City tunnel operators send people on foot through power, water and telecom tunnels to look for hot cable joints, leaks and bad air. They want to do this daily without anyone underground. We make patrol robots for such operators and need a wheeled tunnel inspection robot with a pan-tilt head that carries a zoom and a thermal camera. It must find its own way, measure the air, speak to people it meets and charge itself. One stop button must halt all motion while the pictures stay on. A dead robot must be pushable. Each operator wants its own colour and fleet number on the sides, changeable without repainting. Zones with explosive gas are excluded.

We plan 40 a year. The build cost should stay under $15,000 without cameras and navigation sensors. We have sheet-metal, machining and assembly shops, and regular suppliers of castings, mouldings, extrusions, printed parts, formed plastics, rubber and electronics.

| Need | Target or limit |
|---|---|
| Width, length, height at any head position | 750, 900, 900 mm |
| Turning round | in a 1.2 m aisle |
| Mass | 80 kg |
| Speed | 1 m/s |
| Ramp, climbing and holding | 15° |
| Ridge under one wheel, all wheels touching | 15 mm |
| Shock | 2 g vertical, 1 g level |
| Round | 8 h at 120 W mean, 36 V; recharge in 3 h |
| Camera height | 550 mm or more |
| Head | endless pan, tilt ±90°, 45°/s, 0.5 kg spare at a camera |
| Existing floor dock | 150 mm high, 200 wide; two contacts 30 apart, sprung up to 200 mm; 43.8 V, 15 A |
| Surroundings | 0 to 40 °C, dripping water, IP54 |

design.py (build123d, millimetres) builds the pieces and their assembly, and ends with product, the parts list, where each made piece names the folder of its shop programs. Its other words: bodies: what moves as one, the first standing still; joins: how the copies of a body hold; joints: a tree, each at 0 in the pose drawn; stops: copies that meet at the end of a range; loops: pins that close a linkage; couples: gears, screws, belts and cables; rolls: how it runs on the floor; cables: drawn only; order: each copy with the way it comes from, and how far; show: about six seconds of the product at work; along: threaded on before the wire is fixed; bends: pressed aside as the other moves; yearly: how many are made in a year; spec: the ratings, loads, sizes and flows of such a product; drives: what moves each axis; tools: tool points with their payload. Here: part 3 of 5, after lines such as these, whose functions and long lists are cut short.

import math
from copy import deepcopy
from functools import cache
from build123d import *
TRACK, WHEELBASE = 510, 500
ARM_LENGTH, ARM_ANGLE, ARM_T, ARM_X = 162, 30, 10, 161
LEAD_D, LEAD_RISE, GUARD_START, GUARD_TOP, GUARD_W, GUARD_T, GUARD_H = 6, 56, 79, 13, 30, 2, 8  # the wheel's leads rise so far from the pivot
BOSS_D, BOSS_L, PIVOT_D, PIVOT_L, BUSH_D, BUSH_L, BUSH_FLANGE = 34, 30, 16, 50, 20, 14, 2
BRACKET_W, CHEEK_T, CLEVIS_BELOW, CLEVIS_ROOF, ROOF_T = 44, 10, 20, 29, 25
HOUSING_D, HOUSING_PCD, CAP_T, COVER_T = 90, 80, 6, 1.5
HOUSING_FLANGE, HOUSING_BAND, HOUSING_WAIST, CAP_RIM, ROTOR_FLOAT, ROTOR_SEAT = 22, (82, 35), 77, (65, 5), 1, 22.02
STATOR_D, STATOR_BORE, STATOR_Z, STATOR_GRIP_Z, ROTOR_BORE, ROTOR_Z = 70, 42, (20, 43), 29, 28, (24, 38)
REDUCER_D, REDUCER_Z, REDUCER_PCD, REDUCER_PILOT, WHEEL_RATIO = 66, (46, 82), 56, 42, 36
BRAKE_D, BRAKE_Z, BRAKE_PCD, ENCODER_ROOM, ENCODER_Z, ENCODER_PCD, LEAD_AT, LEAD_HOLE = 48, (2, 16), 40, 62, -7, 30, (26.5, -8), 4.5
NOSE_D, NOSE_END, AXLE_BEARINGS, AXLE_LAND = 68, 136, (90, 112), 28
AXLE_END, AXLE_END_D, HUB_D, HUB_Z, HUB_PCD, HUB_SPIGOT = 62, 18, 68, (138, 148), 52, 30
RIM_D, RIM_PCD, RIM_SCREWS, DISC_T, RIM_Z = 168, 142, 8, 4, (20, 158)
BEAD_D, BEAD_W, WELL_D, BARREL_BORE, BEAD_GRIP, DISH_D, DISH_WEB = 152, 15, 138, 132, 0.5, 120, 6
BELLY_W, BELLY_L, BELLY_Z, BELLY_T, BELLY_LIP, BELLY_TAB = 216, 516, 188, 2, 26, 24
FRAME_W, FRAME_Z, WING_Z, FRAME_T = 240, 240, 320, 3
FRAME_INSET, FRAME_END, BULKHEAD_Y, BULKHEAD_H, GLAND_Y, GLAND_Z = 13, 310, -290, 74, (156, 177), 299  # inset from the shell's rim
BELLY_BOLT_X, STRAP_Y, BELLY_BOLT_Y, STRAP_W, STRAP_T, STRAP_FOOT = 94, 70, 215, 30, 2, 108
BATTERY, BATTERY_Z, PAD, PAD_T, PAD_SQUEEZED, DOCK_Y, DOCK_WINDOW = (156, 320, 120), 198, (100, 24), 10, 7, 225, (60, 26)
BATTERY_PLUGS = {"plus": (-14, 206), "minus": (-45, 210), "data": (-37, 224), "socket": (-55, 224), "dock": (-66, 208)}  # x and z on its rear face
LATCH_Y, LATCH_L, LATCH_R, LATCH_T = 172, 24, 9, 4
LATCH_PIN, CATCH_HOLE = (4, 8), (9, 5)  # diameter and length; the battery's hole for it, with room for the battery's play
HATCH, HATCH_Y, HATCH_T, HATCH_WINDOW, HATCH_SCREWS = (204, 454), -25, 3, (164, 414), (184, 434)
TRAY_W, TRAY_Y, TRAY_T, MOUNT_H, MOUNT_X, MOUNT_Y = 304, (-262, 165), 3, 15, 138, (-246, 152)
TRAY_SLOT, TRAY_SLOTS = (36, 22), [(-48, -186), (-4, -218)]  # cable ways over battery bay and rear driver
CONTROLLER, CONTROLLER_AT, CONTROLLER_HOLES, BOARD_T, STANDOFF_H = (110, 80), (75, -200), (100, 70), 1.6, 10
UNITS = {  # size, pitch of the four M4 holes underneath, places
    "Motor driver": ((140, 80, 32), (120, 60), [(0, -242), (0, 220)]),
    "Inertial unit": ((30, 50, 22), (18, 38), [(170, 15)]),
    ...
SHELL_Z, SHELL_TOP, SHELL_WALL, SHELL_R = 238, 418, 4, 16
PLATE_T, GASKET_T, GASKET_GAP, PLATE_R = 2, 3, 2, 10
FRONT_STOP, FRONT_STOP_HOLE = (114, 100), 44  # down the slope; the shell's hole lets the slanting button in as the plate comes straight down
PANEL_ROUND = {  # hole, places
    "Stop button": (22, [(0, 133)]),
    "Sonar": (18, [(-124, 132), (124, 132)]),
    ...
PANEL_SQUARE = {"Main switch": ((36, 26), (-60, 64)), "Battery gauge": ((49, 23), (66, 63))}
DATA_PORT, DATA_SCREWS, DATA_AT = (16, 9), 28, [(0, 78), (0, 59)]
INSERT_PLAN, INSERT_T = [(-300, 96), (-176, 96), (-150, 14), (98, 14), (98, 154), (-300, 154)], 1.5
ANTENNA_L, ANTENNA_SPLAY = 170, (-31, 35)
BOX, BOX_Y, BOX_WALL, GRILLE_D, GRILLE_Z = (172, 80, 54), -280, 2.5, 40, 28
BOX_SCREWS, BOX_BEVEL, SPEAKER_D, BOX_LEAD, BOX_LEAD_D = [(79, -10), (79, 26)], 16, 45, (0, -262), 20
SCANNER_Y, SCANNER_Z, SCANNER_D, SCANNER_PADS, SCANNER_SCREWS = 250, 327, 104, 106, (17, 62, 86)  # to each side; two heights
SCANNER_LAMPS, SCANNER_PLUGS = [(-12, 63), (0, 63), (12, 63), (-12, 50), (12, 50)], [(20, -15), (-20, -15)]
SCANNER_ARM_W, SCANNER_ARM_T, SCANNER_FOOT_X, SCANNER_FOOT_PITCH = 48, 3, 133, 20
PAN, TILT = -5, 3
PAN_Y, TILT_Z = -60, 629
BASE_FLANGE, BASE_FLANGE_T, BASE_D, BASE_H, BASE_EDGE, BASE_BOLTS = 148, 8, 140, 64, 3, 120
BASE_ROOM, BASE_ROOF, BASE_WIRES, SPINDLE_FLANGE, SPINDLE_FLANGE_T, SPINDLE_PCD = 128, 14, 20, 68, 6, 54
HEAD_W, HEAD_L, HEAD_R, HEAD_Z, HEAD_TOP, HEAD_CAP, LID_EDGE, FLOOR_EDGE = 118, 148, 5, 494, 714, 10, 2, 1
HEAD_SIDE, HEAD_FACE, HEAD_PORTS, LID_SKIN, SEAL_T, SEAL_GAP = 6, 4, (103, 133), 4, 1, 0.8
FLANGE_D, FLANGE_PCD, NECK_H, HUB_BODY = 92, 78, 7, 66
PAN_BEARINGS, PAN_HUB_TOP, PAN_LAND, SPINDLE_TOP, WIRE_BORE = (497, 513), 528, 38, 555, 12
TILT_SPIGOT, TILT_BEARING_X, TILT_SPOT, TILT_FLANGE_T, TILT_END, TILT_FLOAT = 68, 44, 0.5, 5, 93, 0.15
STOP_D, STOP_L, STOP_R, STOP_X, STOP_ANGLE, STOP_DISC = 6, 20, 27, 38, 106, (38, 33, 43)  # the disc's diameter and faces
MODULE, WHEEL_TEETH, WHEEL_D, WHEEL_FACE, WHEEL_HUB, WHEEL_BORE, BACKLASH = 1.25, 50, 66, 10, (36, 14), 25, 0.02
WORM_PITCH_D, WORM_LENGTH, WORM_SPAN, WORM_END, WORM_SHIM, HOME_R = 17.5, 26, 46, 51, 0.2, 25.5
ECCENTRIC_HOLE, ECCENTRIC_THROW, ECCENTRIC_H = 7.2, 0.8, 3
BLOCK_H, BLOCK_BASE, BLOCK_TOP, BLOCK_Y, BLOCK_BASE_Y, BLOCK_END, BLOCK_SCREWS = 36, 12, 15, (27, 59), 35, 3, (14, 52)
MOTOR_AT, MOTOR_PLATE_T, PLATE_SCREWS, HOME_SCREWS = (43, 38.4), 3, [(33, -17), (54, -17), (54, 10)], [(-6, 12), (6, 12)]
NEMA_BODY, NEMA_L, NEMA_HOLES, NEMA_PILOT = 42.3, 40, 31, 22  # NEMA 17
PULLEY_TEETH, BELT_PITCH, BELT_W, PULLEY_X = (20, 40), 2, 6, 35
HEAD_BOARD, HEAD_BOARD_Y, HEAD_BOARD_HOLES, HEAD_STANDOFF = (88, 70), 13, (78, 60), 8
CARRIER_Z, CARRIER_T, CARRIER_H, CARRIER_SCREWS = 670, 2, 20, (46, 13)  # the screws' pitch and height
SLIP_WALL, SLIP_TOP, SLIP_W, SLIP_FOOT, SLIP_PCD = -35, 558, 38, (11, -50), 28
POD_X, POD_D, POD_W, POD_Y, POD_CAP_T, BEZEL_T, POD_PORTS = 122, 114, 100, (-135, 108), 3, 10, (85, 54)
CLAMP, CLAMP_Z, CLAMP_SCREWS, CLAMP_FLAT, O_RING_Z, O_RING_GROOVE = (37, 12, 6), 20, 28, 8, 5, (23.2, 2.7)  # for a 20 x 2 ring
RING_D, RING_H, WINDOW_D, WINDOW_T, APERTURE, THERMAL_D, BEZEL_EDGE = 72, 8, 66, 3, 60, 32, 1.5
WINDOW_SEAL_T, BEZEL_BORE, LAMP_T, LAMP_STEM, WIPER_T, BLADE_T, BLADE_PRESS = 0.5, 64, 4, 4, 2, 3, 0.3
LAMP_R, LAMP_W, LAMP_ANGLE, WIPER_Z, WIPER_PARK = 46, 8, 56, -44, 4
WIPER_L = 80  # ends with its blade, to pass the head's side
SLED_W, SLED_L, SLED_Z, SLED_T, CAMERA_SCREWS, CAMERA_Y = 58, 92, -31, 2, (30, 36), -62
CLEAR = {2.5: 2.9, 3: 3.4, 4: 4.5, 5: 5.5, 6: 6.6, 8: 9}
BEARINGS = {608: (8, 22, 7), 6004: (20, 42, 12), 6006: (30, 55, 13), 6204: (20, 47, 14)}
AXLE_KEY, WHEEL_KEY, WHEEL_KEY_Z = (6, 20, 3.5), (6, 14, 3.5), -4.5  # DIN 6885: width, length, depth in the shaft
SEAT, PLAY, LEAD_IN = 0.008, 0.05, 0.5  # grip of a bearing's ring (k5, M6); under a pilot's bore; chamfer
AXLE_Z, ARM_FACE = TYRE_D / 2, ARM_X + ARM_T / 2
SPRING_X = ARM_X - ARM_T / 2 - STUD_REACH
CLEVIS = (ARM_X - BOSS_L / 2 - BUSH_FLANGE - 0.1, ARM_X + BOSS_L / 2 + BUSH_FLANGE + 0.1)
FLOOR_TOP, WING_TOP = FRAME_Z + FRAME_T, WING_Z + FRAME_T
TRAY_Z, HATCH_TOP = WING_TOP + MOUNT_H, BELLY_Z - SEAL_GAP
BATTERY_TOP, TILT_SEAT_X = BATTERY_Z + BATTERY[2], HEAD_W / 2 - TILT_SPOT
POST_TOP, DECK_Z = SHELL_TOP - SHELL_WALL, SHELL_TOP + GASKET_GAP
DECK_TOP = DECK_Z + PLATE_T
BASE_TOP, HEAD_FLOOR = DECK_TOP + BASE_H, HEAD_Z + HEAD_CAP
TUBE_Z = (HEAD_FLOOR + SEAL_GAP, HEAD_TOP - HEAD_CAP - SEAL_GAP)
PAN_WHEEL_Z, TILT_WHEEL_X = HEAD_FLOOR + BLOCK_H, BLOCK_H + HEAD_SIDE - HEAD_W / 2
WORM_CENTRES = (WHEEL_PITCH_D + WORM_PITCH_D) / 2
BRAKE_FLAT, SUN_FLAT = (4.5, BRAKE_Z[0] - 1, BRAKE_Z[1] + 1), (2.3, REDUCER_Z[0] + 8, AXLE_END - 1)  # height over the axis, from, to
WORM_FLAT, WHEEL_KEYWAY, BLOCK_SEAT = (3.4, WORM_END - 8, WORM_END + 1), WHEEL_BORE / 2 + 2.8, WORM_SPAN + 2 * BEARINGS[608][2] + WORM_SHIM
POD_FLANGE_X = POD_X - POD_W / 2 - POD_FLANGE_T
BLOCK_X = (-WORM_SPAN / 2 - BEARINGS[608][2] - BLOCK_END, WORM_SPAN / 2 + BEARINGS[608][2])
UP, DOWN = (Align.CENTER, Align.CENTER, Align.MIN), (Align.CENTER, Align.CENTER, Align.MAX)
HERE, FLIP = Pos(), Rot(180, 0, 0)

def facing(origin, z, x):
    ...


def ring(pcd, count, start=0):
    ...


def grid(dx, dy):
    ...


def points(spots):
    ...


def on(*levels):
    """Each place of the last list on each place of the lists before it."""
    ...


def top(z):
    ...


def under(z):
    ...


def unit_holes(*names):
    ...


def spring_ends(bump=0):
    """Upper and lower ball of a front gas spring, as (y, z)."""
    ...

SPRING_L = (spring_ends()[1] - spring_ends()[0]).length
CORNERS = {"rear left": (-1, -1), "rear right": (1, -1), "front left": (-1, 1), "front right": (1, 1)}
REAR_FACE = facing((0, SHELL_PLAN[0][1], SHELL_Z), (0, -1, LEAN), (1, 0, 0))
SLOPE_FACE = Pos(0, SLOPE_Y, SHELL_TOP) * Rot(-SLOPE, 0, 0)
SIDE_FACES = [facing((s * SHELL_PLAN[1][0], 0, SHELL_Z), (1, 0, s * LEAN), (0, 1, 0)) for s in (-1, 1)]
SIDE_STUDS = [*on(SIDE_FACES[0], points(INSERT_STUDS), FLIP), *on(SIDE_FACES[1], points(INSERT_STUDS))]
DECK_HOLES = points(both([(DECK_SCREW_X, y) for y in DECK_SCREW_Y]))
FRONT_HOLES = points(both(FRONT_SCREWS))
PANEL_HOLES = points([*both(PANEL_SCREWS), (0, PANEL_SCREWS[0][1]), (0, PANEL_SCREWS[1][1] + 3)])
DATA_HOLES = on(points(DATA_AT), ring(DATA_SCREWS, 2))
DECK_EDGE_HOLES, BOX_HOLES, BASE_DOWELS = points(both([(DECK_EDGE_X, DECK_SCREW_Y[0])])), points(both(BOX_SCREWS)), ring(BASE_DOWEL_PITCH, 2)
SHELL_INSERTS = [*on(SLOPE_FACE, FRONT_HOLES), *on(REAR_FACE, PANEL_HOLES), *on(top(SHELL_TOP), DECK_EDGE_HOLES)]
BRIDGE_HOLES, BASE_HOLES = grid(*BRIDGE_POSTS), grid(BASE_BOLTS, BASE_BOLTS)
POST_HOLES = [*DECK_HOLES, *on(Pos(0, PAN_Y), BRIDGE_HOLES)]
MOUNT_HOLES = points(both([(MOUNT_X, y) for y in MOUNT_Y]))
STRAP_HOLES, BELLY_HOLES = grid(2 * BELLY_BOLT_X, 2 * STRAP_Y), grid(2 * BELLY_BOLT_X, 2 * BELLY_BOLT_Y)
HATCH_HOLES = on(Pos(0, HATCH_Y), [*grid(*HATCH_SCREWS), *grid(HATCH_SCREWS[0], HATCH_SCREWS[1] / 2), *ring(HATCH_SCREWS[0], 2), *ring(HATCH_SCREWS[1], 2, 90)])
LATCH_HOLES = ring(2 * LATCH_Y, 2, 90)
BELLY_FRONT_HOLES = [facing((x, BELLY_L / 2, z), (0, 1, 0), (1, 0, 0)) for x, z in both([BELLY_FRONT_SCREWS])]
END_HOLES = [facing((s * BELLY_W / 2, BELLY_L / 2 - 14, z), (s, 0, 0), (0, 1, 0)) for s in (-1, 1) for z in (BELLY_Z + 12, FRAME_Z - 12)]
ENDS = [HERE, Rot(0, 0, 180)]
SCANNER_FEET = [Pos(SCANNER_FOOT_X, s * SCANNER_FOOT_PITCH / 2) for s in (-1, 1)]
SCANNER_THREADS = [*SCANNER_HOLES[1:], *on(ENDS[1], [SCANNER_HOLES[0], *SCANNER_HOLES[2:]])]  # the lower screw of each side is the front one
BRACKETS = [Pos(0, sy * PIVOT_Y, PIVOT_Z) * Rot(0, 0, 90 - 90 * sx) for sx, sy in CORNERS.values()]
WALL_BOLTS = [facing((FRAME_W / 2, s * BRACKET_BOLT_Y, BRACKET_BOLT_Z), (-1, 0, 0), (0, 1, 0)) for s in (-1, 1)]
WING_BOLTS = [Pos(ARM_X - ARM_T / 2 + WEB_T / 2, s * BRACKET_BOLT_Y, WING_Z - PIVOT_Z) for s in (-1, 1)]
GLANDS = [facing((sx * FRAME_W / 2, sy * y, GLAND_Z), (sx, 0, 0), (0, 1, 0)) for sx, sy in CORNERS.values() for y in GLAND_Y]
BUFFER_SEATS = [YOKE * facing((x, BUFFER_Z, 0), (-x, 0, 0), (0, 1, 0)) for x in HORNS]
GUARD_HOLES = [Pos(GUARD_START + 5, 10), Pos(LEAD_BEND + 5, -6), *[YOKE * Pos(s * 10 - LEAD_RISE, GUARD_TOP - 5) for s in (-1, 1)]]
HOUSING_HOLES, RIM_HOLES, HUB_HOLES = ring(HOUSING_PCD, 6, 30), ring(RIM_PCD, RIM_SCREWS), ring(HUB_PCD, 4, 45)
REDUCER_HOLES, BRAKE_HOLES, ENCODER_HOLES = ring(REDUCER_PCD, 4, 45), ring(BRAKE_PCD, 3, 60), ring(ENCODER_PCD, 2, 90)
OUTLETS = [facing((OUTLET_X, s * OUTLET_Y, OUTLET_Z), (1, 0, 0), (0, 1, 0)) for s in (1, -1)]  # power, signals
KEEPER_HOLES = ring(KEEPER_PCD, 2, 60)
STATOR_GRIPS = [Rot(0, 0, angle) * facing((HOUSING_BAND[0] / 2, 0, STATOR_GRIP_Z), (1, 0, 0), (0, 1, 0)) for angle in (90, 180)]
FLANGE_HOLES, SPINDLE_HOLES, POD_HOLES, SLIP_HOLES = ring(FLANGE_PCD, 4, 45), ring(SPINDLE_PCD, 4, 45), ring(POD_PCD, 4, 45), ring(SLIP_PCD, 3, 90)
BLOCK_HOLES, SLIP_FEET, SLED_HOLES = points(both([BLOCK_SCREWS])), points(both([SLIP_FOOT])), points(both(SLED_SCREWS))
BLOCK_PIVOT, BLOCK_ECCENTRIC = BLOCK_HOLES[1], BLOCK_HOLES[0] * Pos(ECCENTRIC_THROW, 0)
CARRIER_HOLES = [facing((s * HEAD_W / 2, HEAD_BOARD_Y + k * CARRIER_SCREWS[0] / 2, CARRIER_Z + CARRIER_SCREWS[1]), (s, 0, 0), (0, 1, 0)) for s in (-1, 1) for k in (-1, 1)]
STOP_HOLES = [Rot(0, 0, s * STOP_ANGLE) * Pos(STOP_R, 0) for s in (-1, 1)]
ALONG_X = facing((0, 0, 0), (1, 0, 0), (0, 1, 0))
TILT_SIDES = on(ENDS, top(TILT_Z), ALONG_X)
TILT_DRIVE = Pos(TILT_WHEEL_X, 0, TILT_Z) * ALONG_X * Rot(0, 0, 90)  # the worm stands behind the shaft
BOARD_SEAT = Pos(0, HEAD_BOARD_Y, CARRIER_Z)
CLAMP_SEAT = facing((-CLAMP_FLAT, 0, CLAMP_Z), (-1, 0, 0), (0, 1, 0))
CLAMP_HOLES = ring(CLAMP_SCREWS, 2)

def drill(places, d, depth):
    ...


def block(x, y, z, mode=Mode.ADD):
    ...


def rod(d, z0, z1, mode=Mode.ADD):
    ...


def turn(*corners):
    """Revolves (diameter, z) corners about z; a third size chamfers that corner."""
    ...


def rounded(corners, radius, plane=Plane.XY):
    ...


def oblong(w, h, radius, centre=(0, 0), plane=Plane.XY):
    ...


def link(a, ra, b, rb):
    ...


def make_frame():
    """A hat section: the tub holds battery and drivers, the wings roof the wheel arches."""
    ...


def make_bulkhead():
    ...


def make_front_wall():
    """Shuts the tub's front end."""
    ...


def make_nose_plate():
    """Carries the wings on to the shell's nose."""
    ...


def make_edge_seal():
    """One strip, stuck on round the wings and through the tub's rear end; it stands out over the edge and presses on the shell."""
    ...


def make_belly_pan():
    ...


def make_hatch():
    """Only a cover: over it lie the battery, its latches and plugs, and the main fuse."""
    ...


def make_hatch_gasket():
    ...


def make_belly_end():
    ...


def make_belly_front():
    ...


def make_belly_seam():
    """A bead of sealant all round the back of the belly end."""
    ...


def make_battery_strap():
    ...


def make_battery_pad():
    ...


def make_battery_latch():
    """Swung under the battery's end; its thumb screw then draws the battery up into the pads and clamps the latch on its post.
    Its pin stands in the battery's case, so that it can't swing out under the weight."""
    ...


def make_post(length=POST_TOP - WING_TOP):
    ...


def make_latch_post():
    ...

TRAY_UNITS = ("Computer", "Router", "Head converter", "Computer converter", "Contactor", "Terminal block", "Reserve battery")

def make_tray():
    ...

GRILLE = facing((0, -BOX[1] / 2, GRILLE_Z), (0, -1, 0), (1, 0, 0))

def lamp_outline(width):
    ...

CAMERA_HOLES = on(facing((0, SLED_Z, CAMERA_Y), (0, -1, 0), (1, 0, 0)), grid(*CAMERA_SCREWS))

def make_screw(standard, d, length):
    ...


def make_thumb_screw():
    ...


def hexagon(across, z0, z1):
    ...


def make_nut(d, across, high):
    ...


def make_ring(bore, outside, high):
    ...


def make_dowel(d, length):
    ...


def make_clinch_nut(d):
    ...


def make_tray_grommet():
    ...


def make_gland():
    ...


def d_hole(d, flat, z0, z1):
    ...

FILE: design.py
@cache
def make_brake():
    a, b = BRAKE_Z
    with BuildPart() as brake:
        turn((23, a), (BRAKE_D, a), (BRAKE_D, b), (18, b), (18, b - 2), (34, b - 2), (34, b - 5), (18, b - 5), (18, a + 2), (23, a + 2))
        drill(on(BRAKE_HOLES, under(a)), 3, 8)
    return brake.part


@cache
def make_brake_disc():
    b = BRAKE_Z[1]
    with BuildPart() as disc:
        rod(33, b - 4.9, b - 2.1)
        turn((0, b - 10), (17, b - 10), (17, b), (12, b), (0, b - 6))
        d_hole(11.03, BRAKE_FLAT[0] + 0.02, b - 10, b)
    return disc.part


@cache
def make_encoder():
    with BuildPart() as encoder:
        rod(38, ENCODER_Z - 5.5, ENCODER_Z - 4)
        rod(6, ENCODER_Z - 4, ENCODER_Z - 2.8)
        with Locations(*on(ENCODER_HOLES, top(ENCODER_Z))):
            Cylinder(3, 4, align=DOWN)
        drill(on(ENCODER_HOLES, top(ENCODER_Z)), CLEAR[3], 6)
    return encoder.part


@cache
def make_drive_gland():
    with BuildPart() as gland:
        turn((0, -6), (10, -6), (10, 0), (12, 0), (12, 13), (9, 15), (0, 15))
        hexagon(13, 0, 3)
        hexagon(13, 6, 12)
        rod(LEAD_D + 0.2, -6, 15, Mode.SUBTRACT)
    return gland.part


# ---- Bought: electrics
@cache
def make_unit(name):
    """A cased unit with four tapped holes underneath and its terminals on top."""
    (w, length, h), holes, _ = UNITS[name]
    with BuildPart() as unit:
        extrude(oblong(w, length, 3), h)
        drill(on(grid(*holes), under(0)), 4, 9)
        if name == "Dock contacts":
            extrude(oblong(*DOCK_WINDOW, 3), -BELLY_T - 1)
            with Locations(*ring(DOCK_WINDOW[0] / 2, 2)):
                Box(18, 20, BELLY_T + 2.5, align=DOWN)
        elif min(w, length) >= 70:
            for k in range(-2, 3):
                block((-w / 2 + 22, w / 2 - 22), (8 * k - 2, 8 * k + 2), (h - 6, h), Mode.SUBTRACT)
    return unit.part


@cache
def make_battery():
    """A grip and two holes for the latches' pins are sunk in its underside; its sockets lie below the frame's floor."""
    with BuildPart() as battery:
        extrude(oblong(*BATTERY[:2], 6), BATTERY[2])
        extrude(oblong(80, 110, 8), 28, mode=Mode.SUBTRACT)
        block((-10, 10), (-55, 55), (0, 8))
        drill(on(ring(2 * (LATCH_Y - LATCH_L), 2, 90), under(0)), *CATCH_HOLE)
        for x, z in BATTERY_PLUGS.values():
            with Locations(facing((x, -BATTERY[1] / 2, z - BATTERY_Z), (0, -1, 0), (1, 0, 0))):
                Cylinder(6, 6, align=UP)
    return battery.part


@cache
def make_scanner_body():
    """Five lamps and a display in front; two M12 sockets underneath."""
    panel = facing((0, SCANNER_D / 2 - 4, 0), (0, 1, 0), (-1, 0, 0))
    with BuildPart() as body:
        turn((0, 0), (SCANNER_D, 0), (SCANNER_D, 73), (SCANNER_D - 2, 73), (SCANNER_D - 2, 74), (SCANNER_D, 74), (SCANNER_D, 96), (0, 96))
        block((-SCANNER_PADS / 2, SCANNER_PADS / 2), (-SCANNER_ARM_W / 2, SCANNER_ARM_W / 2), (0, 94))
        block((-19, 19), (SCANNER_D / 2 - 4, SCANNER_D), (40, 70), Mode.SUBTRACT)
        block((-6, 6), (SCANNER_D / 2 - 2, SCANNER_D), (74, 96), Mode.SUBTRACT)
        with Locations(*on(panel, points(SCANNER_LAMPS))):
            Cylinder(3.5, 1, align=UP)
        block((-4, 4), (SCANNER_D / 2 - 5, SCANNER_D), (43, 55), Mode.SUBTRACT)
        with Locations(*SCANNER_PLUGS):
            Cylinder(6, 10, align=DOWN)
        drill(on(top(-SCANNER_Z), SCANNER_THREADS), 5, 10)
    return body.part


@cache
def make_scanner_hood():
    with BuildPart() as hood:
        turn((0, 96), (SCANNER_D, 96), (SCANNER_D, 104, 2), (72, 106), (74, 116), (88, 136), (98, 136, 1), (96, 156, 3), (0, 156))
        with BuildSketch(Plane.XZ):
            with BuildLine():
                Polyline((0, 159), (0, 156), (32, 156), (30, 157.5))
                TangentArc((0, 159), (30, 157.5), tangent=(1, 0))
            make_face()
        revolve()
        block((-6, 6), (SCANNER_D / 2 - 2, SCANNER_D), (96, 106), Mode.SUBTRACT)
        drill(on(ring(SCANNER_D - 14, 4), top(106)), 5, 3)
    return hood.part


@cache
def make_fitting(name):
    """A round panel fitting; the panel's face is z = 0."""
    d = PANEL_ROUND[name][0]
    depth, front = {"Stop button": (38, [(29, 0), (29, 5, 1), (20, 5), (20, 12), (32, 12, 1), (32, 21, 3), (16, 24), (0, 24)]),
                    "Sonar": (30, [(32, 0), (32, 12, 2), (24, 12), (24, 10), (0, 10)]),
                    "Lit button": (28, [(24, 0), (24, 3, 1), (17, 3), (17, 5, 1), (0, 5)]),
                    "Charge socket": (24, [(38, 0), (38, 3), (32, 3), (32, 6), (37, 6), (37, 14, 2), (0, 14)]),
                    "Antenna socket": (12, [(10, 0), (10, 2), (6.35, 2), (6.35, 9), (0, 9)])}[name]
    with BuildPart() as fitting:
        turn((0, -depth), (d, -depth), (d, 0), *front)
        if name == "Charge socket":
            block((-23, -15), (-8, 8), (0, 13))
            block((15, 22), (-4, 4), (9, 13))
    return fitting.part


@cache
def make_snap_in(name):
    """A square panel unit that two barbs hold."""
    w, h = PANEL_SQUARE[name][0]
    with BuildPart() as unit:
        extrude(oblong(w + 4, h + 4, 2), 2.5)
        block((-w / 2, w / 2), (-h / 2, h / 2), (-22, 0))
        for s in (-1, 1):
            extrude(rounded([(s * w / 2, -PLATE_T), (s * (w / 2 + 0.7), -PLATE_T), (s * w / 2, -PLATE_T - 8)], 0, Plane.XZ), 4, both=True)
        if name == "Main switch":
            extrude(rounded([(-13, 2.5), (13, 2.5), (13, 7), (0, 4), (-13, 3.5)], 0, Plane.XZ), 9, both=True)
        else:
            block((9 - w / 2, w / 2 - 9), (3 - h / 2, h / 2 - 3), (1.7, 2.5), Mode.SUBTRACT)
            with Locations(*on(ring(w - 7, 2), top(2.5))):
                Cylinder(2.5, 1, align=UP)
    return unit.part


@cache
def make_data_socket():
    w, h = DATA_PORT
    with BuildPart() as socket:
        block((-w / 2, w / 2), (-h / 2, h / 2), (-24, 0))
        block((-DATA_SCREWS / 2 - 4, DATA_SCREWS / 2 + 4), (-h / 2 - 1, h / 2 + 1), (-PLATE_T - 6, -PLATE_T))
        block((1.5 - w / 2, w / 2 - 1.5), (1.5 - h / 2, h / 2 - 1.5), (-9, 0), Mode.SUBTRACT)
        drill(on(ring(DATA_SCREWS, 2), top(-PLATE_T)), 3, 6)
    return socket.part


@cache
def make_antenna():
    """An SMA nut, a knuckle and a whip that points along +y."""
    with BuildPart() as antenna:
        turn((6.35, 0), (11, 0), (11, 9), (13, 9), (13, 29, 2), (0, 29), (0, 7.5), (6.35, 7.5))
        with BuildSketch(Plane.XY.offset(22)):
            Polygon((0, 0), (6.2, 0), (6.2, 50), (5.2, 90), (3.4, 118), (3, ANTENNA_L - 2), (1.5, ANTENNA_L), (0, ANTENNA_L), align=None)
        revolve(axis=Axis((0, 0, 22), (0, 1, 0)))
    return antenna.part


@cache
def make_speaker():
    with BuildPart() as speaker:
        turn((SPEAKER_D - 6, 0), (SPEAKER_D, 0), (SPEAKER_D, -4), (26, -12), (26, -20), (0, -20), (0, -6), (14, -6))
    return speaker.part


@cache
def make_rubber_mount():
    with BuildPart() as mount:
        rod(15, 0, MOUNT_H)
        drill([under(0), top(MOUNT_H)], 4, 6.5)
    return mount.part


# ---- Bought: head
@cache
def make_stepper():
    with BuildPart() as case:
        Box(NEMA_BODY, NEMA_BODY, NEMA_L, align=DOWN)
        chamfer(case.edges().filter_by(Axis.Z), 4)
        rod(NEMA_PILOT, 0, 2)
        rod(26, 8 - NEMA_L, -8, Mode.SUBTRACT)
        rod(5.05, 2 - NEMA_L, 2, Mode.SUBTRACT)
        drill(grid(NEMA_HOLES, NEMA_HOLES), 3, 6)
    return case.part


@cache
def make_stepper_rotor():
    with BuildPart() as rotor:
        rod(25.6, 8.1 - NEMA_L, -8.1)
        rod(5, 3 - NEMA_L, 21)
        block((2, 3), (-3, 3), (6, 21), Mode.SUBTRACT)
    return rotor.part


def pulley_d(teeth):
    return teeth * BELT_PITCH / math.pi - 0.5


PULLEY_GRIP = facing((0, 0, 12.5), (1, 0, 0), (0, 1, 0))


@cache
def make_pulley(teeth, bore):
    d = pulley_d(teeth)
    with BuildPart() as pulley:
        turn((bore, 0), (d + 4, 0), (d + 4, 1), (d, 1), (d, 8), (d + 4, 8), (d + 4, 9), (16, 9), (16, 16), (bore, 16))
        drill([PULLEY_GRIP * top(8)], 3, 8)
    return pulley.part


@cache
def make_belt():
    small, large = (pulley_d(teeth) / 2 for teeth in PULLEY_TEETH)
    with BuildPart() as belt:
        extrude(link((WORM_CENTRES, 0), large + 1, MOTOR_AT, small + 1), BELT_W)
        extrude(link((WORM_CENTRES, 0), large, MOTOR_AT, small), BELT_W, mode=Mode.SUBTRACT)
    return belt.part


@cache
def make_home_switch():
    with BuildPart() as switch:
        block((-10, 10), (WHEEL_FACE / 2 + 1.5, 16), (-8, 0))
        drill(points(HOME_SCREWS), 3, 7)
    return switch.part


@cache
def make_slip_ring():
    with BuildPart() as case:
        turn((WIRE_BORE, 0), (36, 0), (36, 2.5), (20, 2.5), (20, 24, 1), (0, 24), (0, 20), (15, 20), (15, 2), (WIRE_BORE, 2))
        drill(on(SLIP_HOLES, top(2.5)), CLEAR[3], 2.5)
    return case.part


@cache
def make_slip_ring_core():
    with BuildPart() as spool:
        turn((0, -17), (WIRE_BORE - 0.1, -17, LEAD_IN), (WIRE_BORE - 0.1, 2.1), (14.9, 2.1), (14.9, 19.9), (0, 19.9))
    return spool.part


@cache
def make_zoom_camera():
    with BuildPart() as camera:
        block((-25, 25), (SLED_Z, 29), (-100, -24))
        turn((0, -24), (48, -24), (48, -1), (42, -1), (40, -4), (0, -2))
        drill(CAMERA_HOLES, 3, 6)
    return camera.part


@cache
def make_thermal_camera():
    with BuildPart() as camera:
        block((-23, 23), (SLED_Z, 23), (-88, -36))
        turn((0, -36), (40, -36), (40, -12), (36, -10), (36, 2), (30, 2), (28, 0), (0, 1))
        drill(CAMERA_HOLES, 3, 6)
    return camera.part


@cache
def make_lamp():
    with BuildPart() as lamp:
        extrude(lamp_outline(LAMP_W), LAMP_T, dir=(0, 0, 1))
        with Locations((0, LAMP_R)):
            Cylinder(LAMP_STEM / 2, BEZEL_T, align=DOWN)
    return lamp.part


@cache
def make_wiper_blade():
    """Its lip is bent over on the pane."""
    with BuildPart() as blade:
        block((12, WIPER_L - 2), (-1.5, 1.5), (BLADE_T - 1, BLADE_T))
        block((12, WIPER_L - 2), (-0.4, 0.4), (-BLADE_PRESS, BLADE_T))
    return blade.part


@cache
def make_wiper_motor():
    with BuildPart() as motor:
        turn((0, -34), (12, -34), (12, 0), (8, 0), (8, BEZEL_T), (5.05, BEZEL_T), (5.05, -2), (8, -2), (8, -6), (0, -6))
    return motor.part


@cache
def make_wiper_shaft():
    with BuildPart() as shaft:
        turn((0, -5.9), (7.9, -5.9), (7.9, -2.1), (5, -2.1), (5, BEZEL_T + BLADE_T), (4, BEZEL_T + BLADE_T), (4, BEZEL_T + 8), (0, BEZEL_T + 8))
        block((1.5, 3), (-3, 3), (BEZEL_T + BLADE_T, BEZEL_T + 8), Mode.SUBTRACT)
    return shaft.part


# ---- Where everything stands
COS, SIN = math.cos(math.radians(ARM_ANGLE)), math.sin(math.radians(ARM_ANGLE))
HUBS = [facing((sx * ARM_FACE, sy * WHEELBASE / 2, AXLE_Z), (sx, 0, 0), (0, -sy * COS, SIN)) for sx, sy in CORNERS.values()]
ARMS = [facing((sx * ARM_X, sy * WHEELBASE / 2, AXLE_Z), (-sy, 0, 0), (0, -sy * COS, SIN)) for sx, sy in CORNERS.values()]
PIVOTS = on(BRACKETS, Pos(ARM_X, 0, 0) * ALONG_X)
OUTWARD = [-sx * sy for sx, sy in CORNERS.values()]  # the face of each arm that the wheel is on
GUARD_POSTS = [arm * hole * (HERE if side > 0 else FLIP) for arm, side in zip(ARMS, OUTWARD) for hole in GUARD_HOLES]
UPPER, LOWER = spring_ends()
SPRINGS = [facing((sx * SPRING_X, sy * UPPER.X, UPPER.Y), (0, sy * (LOWER.X - UPPER.X), LOWER.Y - UPPER.Y), (sx, 0, 0)) for sx, sy in CORNERS.values()]
PANEL = REAR_FACE * top(GASKET_GAP + PLATE_T)
PAN_AXIS, SCANNER, SPEAKER_BOX = Pos(0, PAN_Y), Pos(0, SCANNER_Y), Pos(0, BOX_Y, DECK_TOP)
HEAD = PAN_AXIS * Rot(0, 0, PAN)
TILTED = HEAD * top(TILT_Z) * Rot(TILT, 0, 0)
SHAFT = TILTED * ALONG_X * Rot(0, 0, 90)
PODS = [TILTED * facing((s * POD_X, 0, 0), (0, 1, 0), (-1, 0, 0)) for s in (1, -1)]  # zoom camera, thermal camera
POD_FLANGES = [TILTED * facing((s * POD_FLANGE_X, 0, 0), (s, 0, 0), (0, 1, 0)) for s in (1, -1)]
BEZELS = on(PODS, top(POD_Y[1] + SEAL_GAP))
WIPER = BEZELS[0] * Pos(0, WIPER_Z) * Rot(0, 0, 180 - WIPER_PARK)
WORM_WHEELS = [PAN_AXIS * top(PAN_WHEEL_Z), SHAFT * top(TILT_WHEEL_X)]
DRIVES = [HEAD * top(PAN_WHEEL_Z), HEAD * TILT_DRIVE]
ECCENTRICS = [drive * BLOCK_ECCENTRIC * under(-BLOCK_H - wall) for drive, wall in zip(DRIVES, (HEAD_CAP, HEAD_SIDE))]
WORM_AXES = on(DRIVES, Pos(0, WORM_CENTRES) * ALONG_X)
WORMS = [axis * Rot(0, 0, WHEEL_TEETH * angle) for axis, angle in zip(WORM_AXES, (-PAN, TILT))]
MOTOR_PLATES = on(DRIVES, Pos(BLOCK_X[1], 0) * ALONG_X)
STEPPERS = on(MOTOR_PLATES, Pos(*MOTOR_AT))
SQUEEZED = top((GASKET_GAP - GASKET_T) / 2)
UNIT_SEATS = {"Motor driver": FLOOR_TOP, "Inertial unit": WING_TOP, "Dock contacts": BELLY_Z + BELLY_T, "Gas sensor": DECK_TOP, **{name: TRAY_Z + TRAY_T for name in TRAY_UNITS}}

at = {
    "Frame": [HERE],
    "Bulkhead": [facing((0, BULKHEAD_Y, FLOOR_TOP), (0, -1, 0), (1, 0, 0))],
    "Front wall": [facing((0, FRAME_END + FRAME_T, FRAME_Z), (0, -1, 0), (1, 0, 0))],
    "Nose plate": [top(WING_Z)],
    "Edge seal": [HERE],
    "Wing clinch nut": on(SCANNER, ENDS, SCANNER_FEET, under(WING_Z)),
    "Gland seal": on(GLANDS, top((SEAL_GAP - SEAL_T) / 2)),
    "Gland": on(GLANDS, top(SEAL_GAP)),
    "Gland nut": on(GLANDS, under(-FRAME_T)),
    "Post": on(POST_HOLES, top(WING_TOP)),
    "Post screw": on(POST_HOLES, under(WING_Z)),
    "Rubber mount": on(MOUNT_HOLES, top(WING_TOP)),
    "Mount screw": on(MOUNT_HOLES, under(WING_Z)),
    **{name: on(points(UNITS[name][2]), top(z)) for name, z in UNIT_SEATS.items()},
    "Fuse holder": on(points(UNITS["Fuse holder"][2]), under(FRAME_Z)),
    "Floor screw": [*on(unit_holes("Motor driver"), under(FRAME_Z)), *on(unit_holes("Inertial unit"), under(WING_Z)), *on(unit_holes("Fuse holder"), top(FLOOR_TOP))],
    "Floor grommet": [Pos(*TRAY_SLOTS[0], FLOOR_TOP)],

    "Latch post": on(LATCH_HOLES, top(BATTERY_Z)),
    "Latch post screw": on(LATCH_HOLES, top(FLOOR_TOP)),
    "Battery latch": on(LATCH_HOLES, top(BATTERY_Z - LATCH_T)),
    "Latch pin": on(LATCH_HOLES, Pos(-LATCH_L, 0, BATTERY_Z - LATCH_T)),
    "Latch screw": on(LATCH_HOLES, under(BATTERY_Z - LATCH_T)),
    "Belly pan": [HERE],
    "Belly clinch nut": on([*STRAP_HOLES, *BELLY_HOLES], under(FRAME_Z - BELLY_T)),
    "Belly front": ENDS[:1],
    "Belly end": ENDS[1:],
    "Front clinch nut": on(BELLY_FRONT_HOLES, under(-BELLY_T)),
    "Belly front screw": BELLY_FRONT_HOLES,  # they shut the threads for a docking guide
    "End clinch nut": on(ENDS, END_HOLES, under(-2 * BELLY_T)),
    "End screw": on(ENDS, END_HOLES),
    "Belly seam": ENDS,
    "Hatch clinch nut": on(HATCH_HOLES, top(BELLY_Z + BELLY_T)),
    "Hatch gasket": [top(HATCH_TOP + (SEAL_GAP - SEAL_T) / 2)],
    "Hatch": [top(HATCH_TOP - HATCH_T)],
    "Hatch screw": on(HATCH_HOLES, under(HATCH_TOP - HATCH_T)),
    "Dock screw": on(unit_holes("Dock contacts"), under(BELLY_Z)),
    "Belly bolt": on(BELLY_HOLES, top(FLOOR_TOP)),
    "Battery pad": [Pos(0, s * STRAP_Y, BATTERY_TOP + PAD_SQUEEZED - PAD_T) for s in (-1, 1)],
    "Battery": [top(BATTERY_Z)],
    "Battery strap": [Pos(0, s * STRAP_Y) for s in (-1, 1)],
    "Strap bolt": on(STRAP_HOLES, top(FLOOR_TOP + STRAP_T)),
    "Tray": [top(TRAY_Z)],
    "Tray grommet": on(points(TRAY_SLOTS), top(TRAY_Z + TRAY_T)),
    "Tray screw": on(MOUNT_HOLES, top(TRAY_Z + TRAY_T)),
    "Unit screw": on(unit_holes(*TRAY_UNITS), under(TRAY_Z)),
    "Tray standoff": on(Pos(*CONTROLLER_AT), grid(*CONTROLLER_HOLES), top(TRAY_Z)),
    "Controller board": [Pos(*CONTROLLER_AT, TRAY_Z + STANDOFF_H)],
    "Controller screw": on(Pos(*CONTROLLER_AT), grid(*CONTROLLER_HOLES), top(TRAY_Z + STANDOFF_H + BOARD_T)),
    "Bridge": [PAN_AXIS * top(POST_TOP)],
    "Bridge screw": on(PAN_AXIS, BRIDGE_HOLES, top(DECK_Z)),
    "Head bolt": on(PAN_AXIS, BASE_HOLES, under(POST_TOP)),
    "Base dowel": on(PAN_AXIS, BASE_DOWELS, top(POST_TOP)),
    "Scanner body": [SCANNER * top(SCANNER_Z)],
    "Scanner hood": [SCANNER * top(SCANNER_Z)],
    "Scanner bracket": on(SCANNER, ENDS),
    "Scanner screw": on(SCANNER, SCANNER_THREADS, top(SCANNER_ARM_T)),
    "Scanner foot screw": on(SCANNER, ENDS, SCANNER_FEET, top(WING_TOP + SCANNER_ARM_T)),
    "Shell": [HERE],
    "Shell insert": on(SHELL_INSERTS, top(GASKET_GAP)),
    "Side insert": [SIDE_FACES[0] * top(-INSERT_T), SIDE_FACES[1]],
    "Side stud": on(SIDE_STUDS, under(INSERT_T)),
    "Side nut": on(SIDE_STUDS, under(-SHELL_WALL)),
    "Panel gasket": [REAR_FACE * SQUEEZED],
    "Rear panel": [REAR_FACE * top(GASKET_GAP)],
    "Panel screw": on(PANEL, PANEL_HOLES),
    **{name: on(PANEL, points(spots)) for name, (_, spots) in PANEL_ROUND.items()},
    **{name + " nut": on(PANEL, points(spots), under(-PLATE_T)) for name, (_, spots) in PANEL_ROUND.items()},
    **{name: [PANEL * Pos(*spot)] for name, (_, spot) in PANEL_SQUARE.items()},
    "Data socket": on(PANEL, points(DATA_AT)),
    "Data screw": on(PANEL, DATA_HOLES),
    "Antenna": [PANEL * Pos(*spot, 2) * Rot(0, 0, -angle) for spot, angle in zip(PANEL_ROUND["Antenna socket"][1], ANTENNA_SPLAY)],
    "Front gasket": [SLOPE_FACE * top(GASKET_GAP - GASKET_T)],
    "Front plate": [SLOPE_FACE * top(GASKET_GAP)],
    "Front screw": on(SLOPE_FACE, FRONT_HOLES, top(GASKET_GAP + PLATE_T)),
    "Front stop button": on(SLOPE_FACE, Pos(*FRONT_STOP), top(GASKET_GAP + PLATE_T)),
    "Front stop button nut": on(SLOPE_FACE, Pos(*FRONT_STOP), under(GASKET_GAP)),
    "Deck gasket": [top(SHELL_TOP) * SQUEEZED],
    "Deck sleeve": on(DECK_HOLES, top(POST_TOP)),
    "Deck plate": [top(DECK_Z)],
    "Deck grommet": [Pos(*BOX_LEAD, DECK_TOP)],
    "Deck screw": on(DECK_HOLES, top(DECK_TOP)),
    "Deck edge screw": on(DECK_EDGE_HOLES, top(DECK_TOP)),
    "Speaker box": [SPEAKER_BOX],
    "Box insert": on(SPEAKER_BOX, BOX_HOLES, FLIP),
    "Speaker": [SPEAKER_BOX * GRILLE * top(-BOX_WALL)],
    "Box screw": on([*on(Pos(0, BOX_Y), BOX_HOLES), *unit_holes("Gas sensor")], under(DECK_Z)),
    # each corner
    "Corner bracket": BRACKETS,
    "Bracket bolt": on(BRACKETS, [*WALL_BOLTS, *WING_BOLTS], top(FRAME_T)),
    "Pivot bolt": on(PIVOTS, top(CLEVIS[1] + CHEEK_T - ARM_X)),
    "Swing arm": ARMS,
    "Pivot boss": PIVOTS,
    "Pivot bush": on(PIVOTS, [HERE, FLIP], top(BOSS_L / 2)),
    "Bump buffer": on(ARMS, BUFFER_SEATS[0]),
    "Rebound buffer": on(ARMS, BUFFER_SEATS[1]),
    "Cable guard": [arm * top(side * (ARM_T / 2 + GUARD_H - GUARD_T / 2)) for arm, side in zip(ARMS, OUTWARD)],
    "Guard standoff": on(GUARD_POSTS, under(ARM_T / 2 + GUARD_H)),
    "Guard screw": on(GUARD_POSTS, under(-ARM_T / 2)),
    "Keeper screw": on(HUBS, KEEPER_HOLES, under(-ARM_T)),
    "Upper ball stud": on(SPRINGS, ALONG_X),
    "Lower ball stud": on(SPRINGS, top(SPRING_L), ALONG_X),
    "Gas spring tube": SPRINGS,
    "Gas spring rod": on(SPRINGS, top(SPRING_L)),
    **{name: HUBS for name in ("Drive housing", "Axle", "Reducer case", "Sun pinion", "Planet carrier", "Stator", "Rotor shaft", "Motor cap", "Brake", "Brake disc", "Encoder", "Rim barrel", "Outer disc")},
    "Axle bearing outer": on(HUBS, [top(z) for z in AXLE_BEARINGS]),
    "Axle bearing inner": on(HUBS, [top(z) for z in AXLE_BEARINGS]),
    "Axle spacer": on(HUBS, top(AXLE_BEARINGS[0] + BEARINGS[6204][2])),
    "Axle circlip": on(HUBS, top(AXLE_BEARINGS[1] + BEARINGS[6204][2])),
    "Axle seal": on(HUBS, under(NOSE_END)),
    "Axle key": on(HUBS, ring(AXLE_END_D - 2 * AXLE_KEY[2], 2), top(AXLE_END)),
    "Axle locknut": on(HUBS, under(AXLE_BEARINGS[0])),
    "Reducer screw": on(HUBS, REDUCER_HOLES, under(REDUCER_Z[0] + 5)),
    "Rotor bearing outer": on(HUBS, [top(REDUCER_Z[0]), under(BRAKE_Z[0])]),
    "Rotor bearing inner": on(HUBS, [top(REDUCER_Z[0]), under(BRAKE_Z[0])]),
    "Wave washer": on(HUBS, top(BRAKE_Z[0] - BEARINGS[608][2] - ROTOR_FLOAT)),
    "Stator screw": on(HUBS, STATOR_GRIPS, top((STATOR_D - PLAY - HOUSING_BAND[0]) / 2 + 6)),
    "Rotor": on(HUBS, top(ROTOR_Z[0])),
    "Encoder magnet": on(HUBS, under(ENCODER_Z + 1)),
    "Lead bush": on(HUBS, Pos(*LEAD_AT, BRAKE_Z[0])),
    "Brake screw": on(HUBS, BRAKE_HOLES, under(ENCODER_Z)),
    "Encoder screw": on(HUBS, ENCODER_HOLES, under(ENCODER_Z - 5.5)),
    "Encoder cover": on(HUBS, under(-ARM_T - CAP_T)),
    "Cap screw": on(HUBS, HOUSING_HOLES, under(-ARM_T - CAP_T - COVER_T)),
    "Drive gland": on(HUBS, OUTLETS),
    "Tyre": [facing((sx * TRACK / 2, sy * WHEELBASE / 2, AXLE_Z), (1, 0, 0), (0, 0, -1)) for sx, sy in CORNERS.values()],
    "Inner disc": on(HUBS, top(RIM_Z[0] - DISC_T)),
    "Rim screw": on(HUBS, [under(RIM_Z[0] - DISC_T), top(RIM_Z[1] + DISC_T)], RIM_HOLES),
    "Wheel bolt": on(HUBS, HUB_HOLES, top(HUB_Z[1] + DISH_WEB)),
    # pan axis
    "Pan base": [PAN_AXIS * top(DECK_TOP)],
    "Head nut": on(PAN_AXIS, BASE_HOLES, top(DECK_TOP + BASE_FLANGE_T)),
    "Pan spindle": [PAN_AXIS],
    "Spindle screw": on(PAN_AXIS, SPINDLE_HOLES, under(BASE_TOP - BASE_ROOF)),
    "Pan bearing inner": on(PAN_AXIS, [top(z) for z in PAN_BEARINGS]),
    "Pan bearing outer": on(HEAD, [top(z) for z in PAN_BEARINGS]),
    "Pan spacer": [PAN_AXIS * top(PAN_BEARINGS[0] + BEARINGS[6006][2])],
    "Pan circlip": [HEAD * under(PAN_BEARINGS[0])],
    "Pan seal": [HEAD * top(HEAD_Z - NECK_H)],
    **{name: [HEAD] for name in ("Pan hub", "Head housing", "Board carrier", "Slip ring bracket")},
    "Hub screw": on(HEAD, FLANGE_HOLES, under(HEAD_Z - NECK_H)),
    "Head floor": [HEAD * top(HEAD_Z)],
    "Head lid": [HEAD * top(HEAD_TOP - HEAD_CAP)],
    "Head gasket": [HEAD * top(z + (SEAL_GAP - SEAL_T) / 2) for z in (HEAD_FLOOR, TUBE_Z[1])],
    "Head screw": on(HEAD, [under(HEAD_Z), top(HEAD_TOP)], grid(*HEAD_PORTS)),
    "Carrier screw": on(HEAD, CARRIER_HOLES),
    "Carrier standoff": on(HEAD, BOARD_SEAT, grid(*HEAD_BOARD_HOLES)),
    "Head board": [HEAD * BOARD_SEAT * top(HEAD_STANDOFF)],
    "Head board screw": on(HEAD, BOARD_SEAT, grid(*HEAD_BOARD_HOLES), top(HEAD_STANDOFF + BOARD_T)),
    "Carrier clinch nut": on(HEAD, CARRIER_HOLES, under(-HEAD_SIDE - CARRIER_T)),
    "Slip ring clinch nut": on(HEAD, SLIP_HOLES, under(SLIP_TOP)),
    "Slip ring foot screw": on(HEAD, SLIP_FEET, top(HEAD_FLOOR + CARRIER_T)),
    "Slip ring": [HEAD * top(SLIP_TOP + CARRIER_T)],
    "Slip ring core": [HEAD * top(SLIP_TOP + CARRIER_T)],
    "Slip ring screw": on(HEAD, SLIP_HOLES, top(SLIP_TOP + CARRIER_T + 2.5)),
    # both worm drives
    "Worm wheel": WORM_WHEELS,
    "Wheel key": on(WORM_WHEELS, Pos(WHEEL_BORE / 2 - WHEEL_KEY[2], 0, WHEEL_KEY_Z)),
    "Wheel locknut": [WORM_WHEELS[0] * top(WHEEL_FACE / 2), WORM_WHEELS[1] * under(-WHEEL_HUB[1])],
    "Home magnet": on(WORM_WHEELS, Pos(HOME_R, 0, WHEEL_FACE / 2 - 2)),
    "Worm block": DRIVES,
    "Pan block screw": on(DRIVES[0], BLOCK_PIVOT, under(-BLOCK_H - HEAD_CAP)),
    "Tilt block screw": on(DRIVES[1], BLOCK_PIVOT, under(-BLOCK_H - HEAD_SIDE)),
    "Mesh eccentric": ECCENTRICS,
    "Mesh screw": on(ECCENTRICS, Pos(-ECCENTRIC_THROW, 0, ECCENTRIC_H)),
    "Worm shim": on(WORM_AXES, under(-WORM_SPAN / 2 - BEARINGS[608][2])),
    "Worm": WORMS,
    "Worm bearing inner": on(WORM_AXES, [HERE, FLIP], top(WORM_SPAN / 2)),
    "Worm bearing outer": on(WORM_AXES, [HERE, FLIP], top(WORM_SPAN / 2)),
    "Motor plate": MOTOR_PLATES,
    "Plate screw": on(MOTOR_PLATES, points(PLATE_SCREWS), top(MOTOR_PLATE_T)),
    "Stepper": STEPPERS,
    "Stepper rotor": STEPPERS,
    "Stepper screw": on(STEPPERS, grid(NEMA_HOLES, NEMA_HOLES), top(MOTOR_PLATE_T)),
    "Home switch": MOTOR_PLATES,
    "Home screw": on(MOTOR_PLATES, points(HOME_SCREWS), top(MOTOR_PLATE_T)),
    "Motor pulley": on(STEPPERS, top(PULLEY_X - BLOCK_X[1])),
    "Worm pulley": on(WORMS, top(PULLEY_X)),
    "Motor pulley screw": on(STEPPERS, top(PULLEY_X - BLOCK_X[1]), PULLEY_GRIP, top(2 + 4)),
    "Worm pulley screw": on(WORMS, top(PULLEY_X), PULLEY_GRIP, top(WORM_FLAT[0] + 4)),
    "Belt": on(MOTOR_PLATES, top(PULLEY_X - BLOCK_X[1] + 1.5)),
    # tilt axis and pods
    "Tilt shaft": [SHAFT],
    "Window grommet": [SHAFT],
    "Stop finger": [SHAFT * facing((0, 8 - STOP_DISC[0] / 2, STOP_X), (0, -1, 0), (1, 0, 0))],
    "Tilt bearing housing": on(HEAD, TILT_SIDES),
    "Tilt bearing outer": on(HEAD, TILT_SIDES, top(TILT_BEARING_X)),
    "Tilt bearing inner": on(HEAD, TILT_SIDES, top(TILT_BEARING_X)),
    "Tilt seal": on(HEAD, TILT_SIDES, under(TILT_SEAT_X + TILT_FLANGE_T)),
    "Stop pin": on(HEAD, TILT_SIDES[0], STOP_HOLES, under(TILT_BEARING_X + STOP_L / 2)),
    "Tilt flange screw": on(HEAD, TILT_SIDES, FLANGE_HOLES, top(TILT_SEAT_X + TILT_FLANGE_T)),
    "Pod flange": POD_FLANGES,
    "Pod flange screw": on(POD_FLANGES, POD_HOLES, FLIP),
    "Pod O-ring": on(POD_FLANGES, top(O_RING_Z)),
    "Pod clamp": on(POD_FLANGES, CLAMP_SEAT),
    "Pod clamp screw": on(POD_FLANGES, CLAMP_SEAT, CLAMP_HOLES, top(CLAMP[2])),
    "Pod shell": [PODS[0] * Rot(0, 0, 180), PODS[1]],
    "Pod gasket": on(PODS, [under(POD_Y[0]), top(POD_Y[1])], top((SEAL_GAP - SEAL_T) / 2)),
    "Pod cap": on(PODS, under(POD_Y[0] - SEAL_GAP)),
    "Pod cap screw": on(PODS, under(POD_Y[0] - SEAL_GAP - POD_CAP_T), grid(*POD_PORTS)),
    "Camera bezel": BEZELS[:1],
    "Thermal bezel": BEZELS[1:],
    "Bezel screw": on(BEZELS, grid(*POD_PORTS), top(BEZEL_T)),
    "Window ring": on(BEZELS, top(BEZEL_T - RING_H)),
    "Window seal": on(BEZELS, top(BEZEL_T - WINDOW_T - WINDOW_SEAL_T)),
    "Window": on(BEZELS[0], top(BEZEL_T - WINDOW_T)),
    "Thermal mask": on(BEZELS[1], top(BEZEL_T - WINDOW_T)),
    "Thermal window": on(BEZELS[1], top(BEZEL_T - WINDOW_T + 1)),
    "Camera sled": BEZELS,
    "Sled screw": on(BEZELS, SLED_HOLES, under(-SLED_T)),
    "Zoom camera": BEZELS[:1],
    "Thermal camera": BEZELS[1:],
    "Camera screw": on(BEZELS, CAMERA_HOLES, top(SLED_T)),
    "Lamp": on(BEZELS[0], top(BEZEL_T - LAMP_T)),
    "Wiper motor": [WIPER],
    "Wiper shaft": [WIPER],
    "Wiper arm": [WIPER * top(BEZEL_T + BLADE_T)],
    "Wiper nut": [WIPER * top(BEZEL_T + BLADE_T + WIPER_T)],
    "Wiper blade": [WIPER * top(BEZEL_T)],
}

# Screws, studs and locknuts are set with medium threadlocker, which also seals their threads.
SCREWS = {
    "Post screw": ("ISO7380", 5, 12), "Mount screw": ("ISO7380", 4, 8), "Floor screw": ("ISO7380", 4, 10), "End screw": ("ISO4762", 4, 8), "Dock screw": ("ISO7380", 4, 8),
    "Belly bolt": ("ISO4762", 5, 10), "Strap bolt": ("ISO4762", 5, 10), "Tray screw": ("ISO7380", 4, 8), "Unit screw": ("ISO7380", 4, 10), "Controller screw": ("ISO7380", 3, 6),
    "Bridge screw": ("ISO10642", 5, 16), "Head bolt": ("ISO4762", 6, 30), "Scanner screw": ("ISO4762", 5, 10), "Scanner foot screw": ("ISO4762", 5, 10), "Panel screw": ("ISO7380", 4, 8),
    "Data screw": ("ISO7380", 3, 8), "Front screw": ("ISO7380", 4, 8), "Deck screw": ("ISO7380", 5, 16), "Box screw": ("ISO7380", 4, 8), "Bracket bolt": ("ISO4762", 6, 12),
    "Reducer screw": ("ISO4762", 4, 40), "Brake screw": ("ISO4762", 3, 16), "Encoder screw": ("ISO7380", 3, 10), "Cap screw": ("ISO7380", 5, 30), "Rim screw": ("ISO10642", 4, 12),
    "Wheel bolt": ("ISO4762", 8, 16), "Spindle screw": ("ISO4762", 5, 14), "Hub screw": ("ISO10642", 4, 16), "Head screw": ("ISO10642", 4, 20), "Carrier screw": ("ISO10642", 3, 12),
    "Head board screw": ("ISO7380", 3, 6), "Slip ring screw": ("ISO7380", 3, 6), "Pan block screw": ("ISO10642", 5, 20), "Tilt block screw": ("ISO10642", 5, 16), "Plate screw": ("ISO4762", 3, 8),
    "Stepper screw": ("ISO4762", 3, 8), "Home screw": ("ISO4762", 3, 8), "Motor pulley screw": ("ISO4026", 3, 4), "Worm pulley screw": ("ISO4026", 3, 4), "Tilt flange screw": ("ISO10642", 4, 10),
    "Pod flange screw": ("ISO10642", 4, 14), "Pod clamp screw": ("ISO4762", 4, 16), "Pod cap screw": ("ISO10642", 3, 10), "Bezel screw": ("ISO10642", 3, 20), "Sled screw": ("ISO7380", 3, 6),
    "Camera screw": ("ISO7380", 3, 6), "Hatch screw": ("ISO10642", 4, 10), "Latch post screw": ("ISO7380", 5, 16), "Belly front screw": ("ISO7380", 4, 6), "Deck edge screw": ("ISO7380", 4, 8),
    "Guard screw": ("ISO7380", 3, 16), "Keeper screw": ("ISO10642", 4, 20), "Stator screw": ("ISO4026", 4, 6), "Slip ring foot screw": ("ISO7380", 4, 10),
}


def screw(name):
    return make_screw(*SCREWS[name])


def panel_nut(name):
    d = PANEL_ROUND[name][0]
    return make_nut(d, round(d + 4), 3)


if __name__ == "__main__":
    assembly = Compound(children=[
        *[place * make_frame() for place in at["Frame"]],  # Frame
        *[place * make_bulkhead() for place in at["Bulkhead"]],  # Bulkhead
        *[place * make_front_wall() for place in at["Front wall"]],  # Front wall
        *[place * make_nose_plate() for place in at["Nose plate"]],  # Nose plate
        *[place * make_edge_seal() for place in at["Edge seal"]],  # Edge seal
        *[place * make_clinch_nut(5) for place in at["Wing clinch nut"]],  # Wing clinch nut
        *[place * make_ring(12, 16, SEAL_T) for place in at["Gland seal"]],  # Gland seal
        *[place * make_gland() for place in at["Gland"]],  # Gland
        *[place * make_nut(12, 17, 4) for place in at["Gland nut"]],  # Gland nut
        *[place * make_post() for place in at["Post"]],  # Post
        *[place * screw("Post screw") for place in at["Post screw"]],  # Post screw
        *[place * make_rubber_mount() for place in at["Rubber mount"]],  # Rubber mount
        *[place * screw("Mount screw") for place in at["Mount screw"]],  # Mount screw
        *[place * make_unit("Motor driver") for place in at["Motor driver"]],  # Motor driver
        *[place * make_unit("Inertial unit") for place in at["Inertial unit"]],  # Inertial unit
        *[place * make_unit("Dock contacts") for place in at["Dock contacts"]],  # Dock contacts
        *[place * make_unit("Gas sensor") for place in at["Gas sensor"]],  # Gas sensor
        *[place * make_unit("Computer") for place in at["Computer"]],  # Computer
        *[place * make_unit("Router") for place in at["Router"]],  # Router
        *[place * make_unit("Head converter") for place in at["Head converter"]],  # Head converter
        *[place * make_unit("Computer converter") for place in at["Computer converter"]],  # Computer converter
        *[place * make_unit("Contactor") for place in at["Contactor"]],  # Contactor
        *[place * make_unit("Fuse holder") for place in at["Fuse holder"]],  # Fuse holder
        *[place * make_unit("Terminal block") for place in at["Terminal block"]],  # Terminal block
        *[place * make_unit("Reserve battery") for place in at["Reserve battery"]],  # Reserve battery
        *[place * screw("Floor screw") for place in at["Floor screw"]],  # Floor screw
        *[place * make_tray_grommet() for place in at["Floor grommet"]],  # Floor grommet
        *[place * make_latch_post() for place in at["Latch post"]],  # Latch post
        *[place * screw("Latch post screw") for place in at["Latch post screw"]],  # Latch post screw
        *[place * make_battery_latch() for place in at["Battery latch"]],  # Battery latch
        *[place * make_dowel(*LATCH_PIN) for place in at["Latch pin"]],  # Latch pin
        *[place * make_thumb_screw() for place in at["Latch screw"]],  # Latch screw
        *[place * make_belly_pan() for place in at["Belly pan"]],  # Belly pan
        *[place * make_clinch_nut(5) for place in at["Belly clinch nut"]],  # Belly clinch nut
        *[place * make_belly_end() for place in at["Belly end"]],  # Belly end
        *[place * make_belly_front() for place in at["Belly front"]],  # Belly front
        *[place * make_clinch_nut(4) for place in at["Front clinch nut"]],  # Front clinch nut
        *[place * screw("Belly front screw") for place in at["Belly front screw"]],  # Belly front screw
        *[place * make_clinch_nut(4) for place in at["End clinch nut"]],  # End clinch nut
        *[place * screw("End screw") for place in at["End screw"]],  # End screw
        *[place * make_belly_seam() for place in at["Belly seam"]],  # Belly seam
        *[place * make_clinch_nut(4) for place in at["Hatch clinch nut"]],  # Hatch clinch nut
        *[place * make_hatch_gasket() for place in at["Hatch gasket"]],  # Hatch gasket
        *[place * make_hatch() for place in at["Hatch"]],  # Hatch
        *[place * screw("Hatch screw") for place in at["Hatch screw"]],  # Hatch screw
        *[place * screw("Dock screw") for place in at["Dock screw"]],  # Dock screw
        *[place * screw("Belly bolt") for place in at["Belly bolt"]],  # Belly bolt
        *[place * make_battery_pad() for place in at["Battery pad"]],  # Battery pad
        *[place * make_battery() for place in at["Battery"]],  # Battery
        *[place * make_battery_strap() for place in at["Battery strap"]],  # Battery strap
        *[place * screw("Strap bolt") for place in at["Strap bolt"]],  # Strap bolt
        *[place * make_tray() for place in at["Tray"]],  # Tray
        *[place * make_tray_grommet() for place in at["Tray grommet"]],  # Tray grommet
        *[place * screw("Tray screw") for place in at["Tray screw"]],  # Tray screw
        *[place * screw("Unit screw") for place in at["Unit screw"]],  # Unit screw
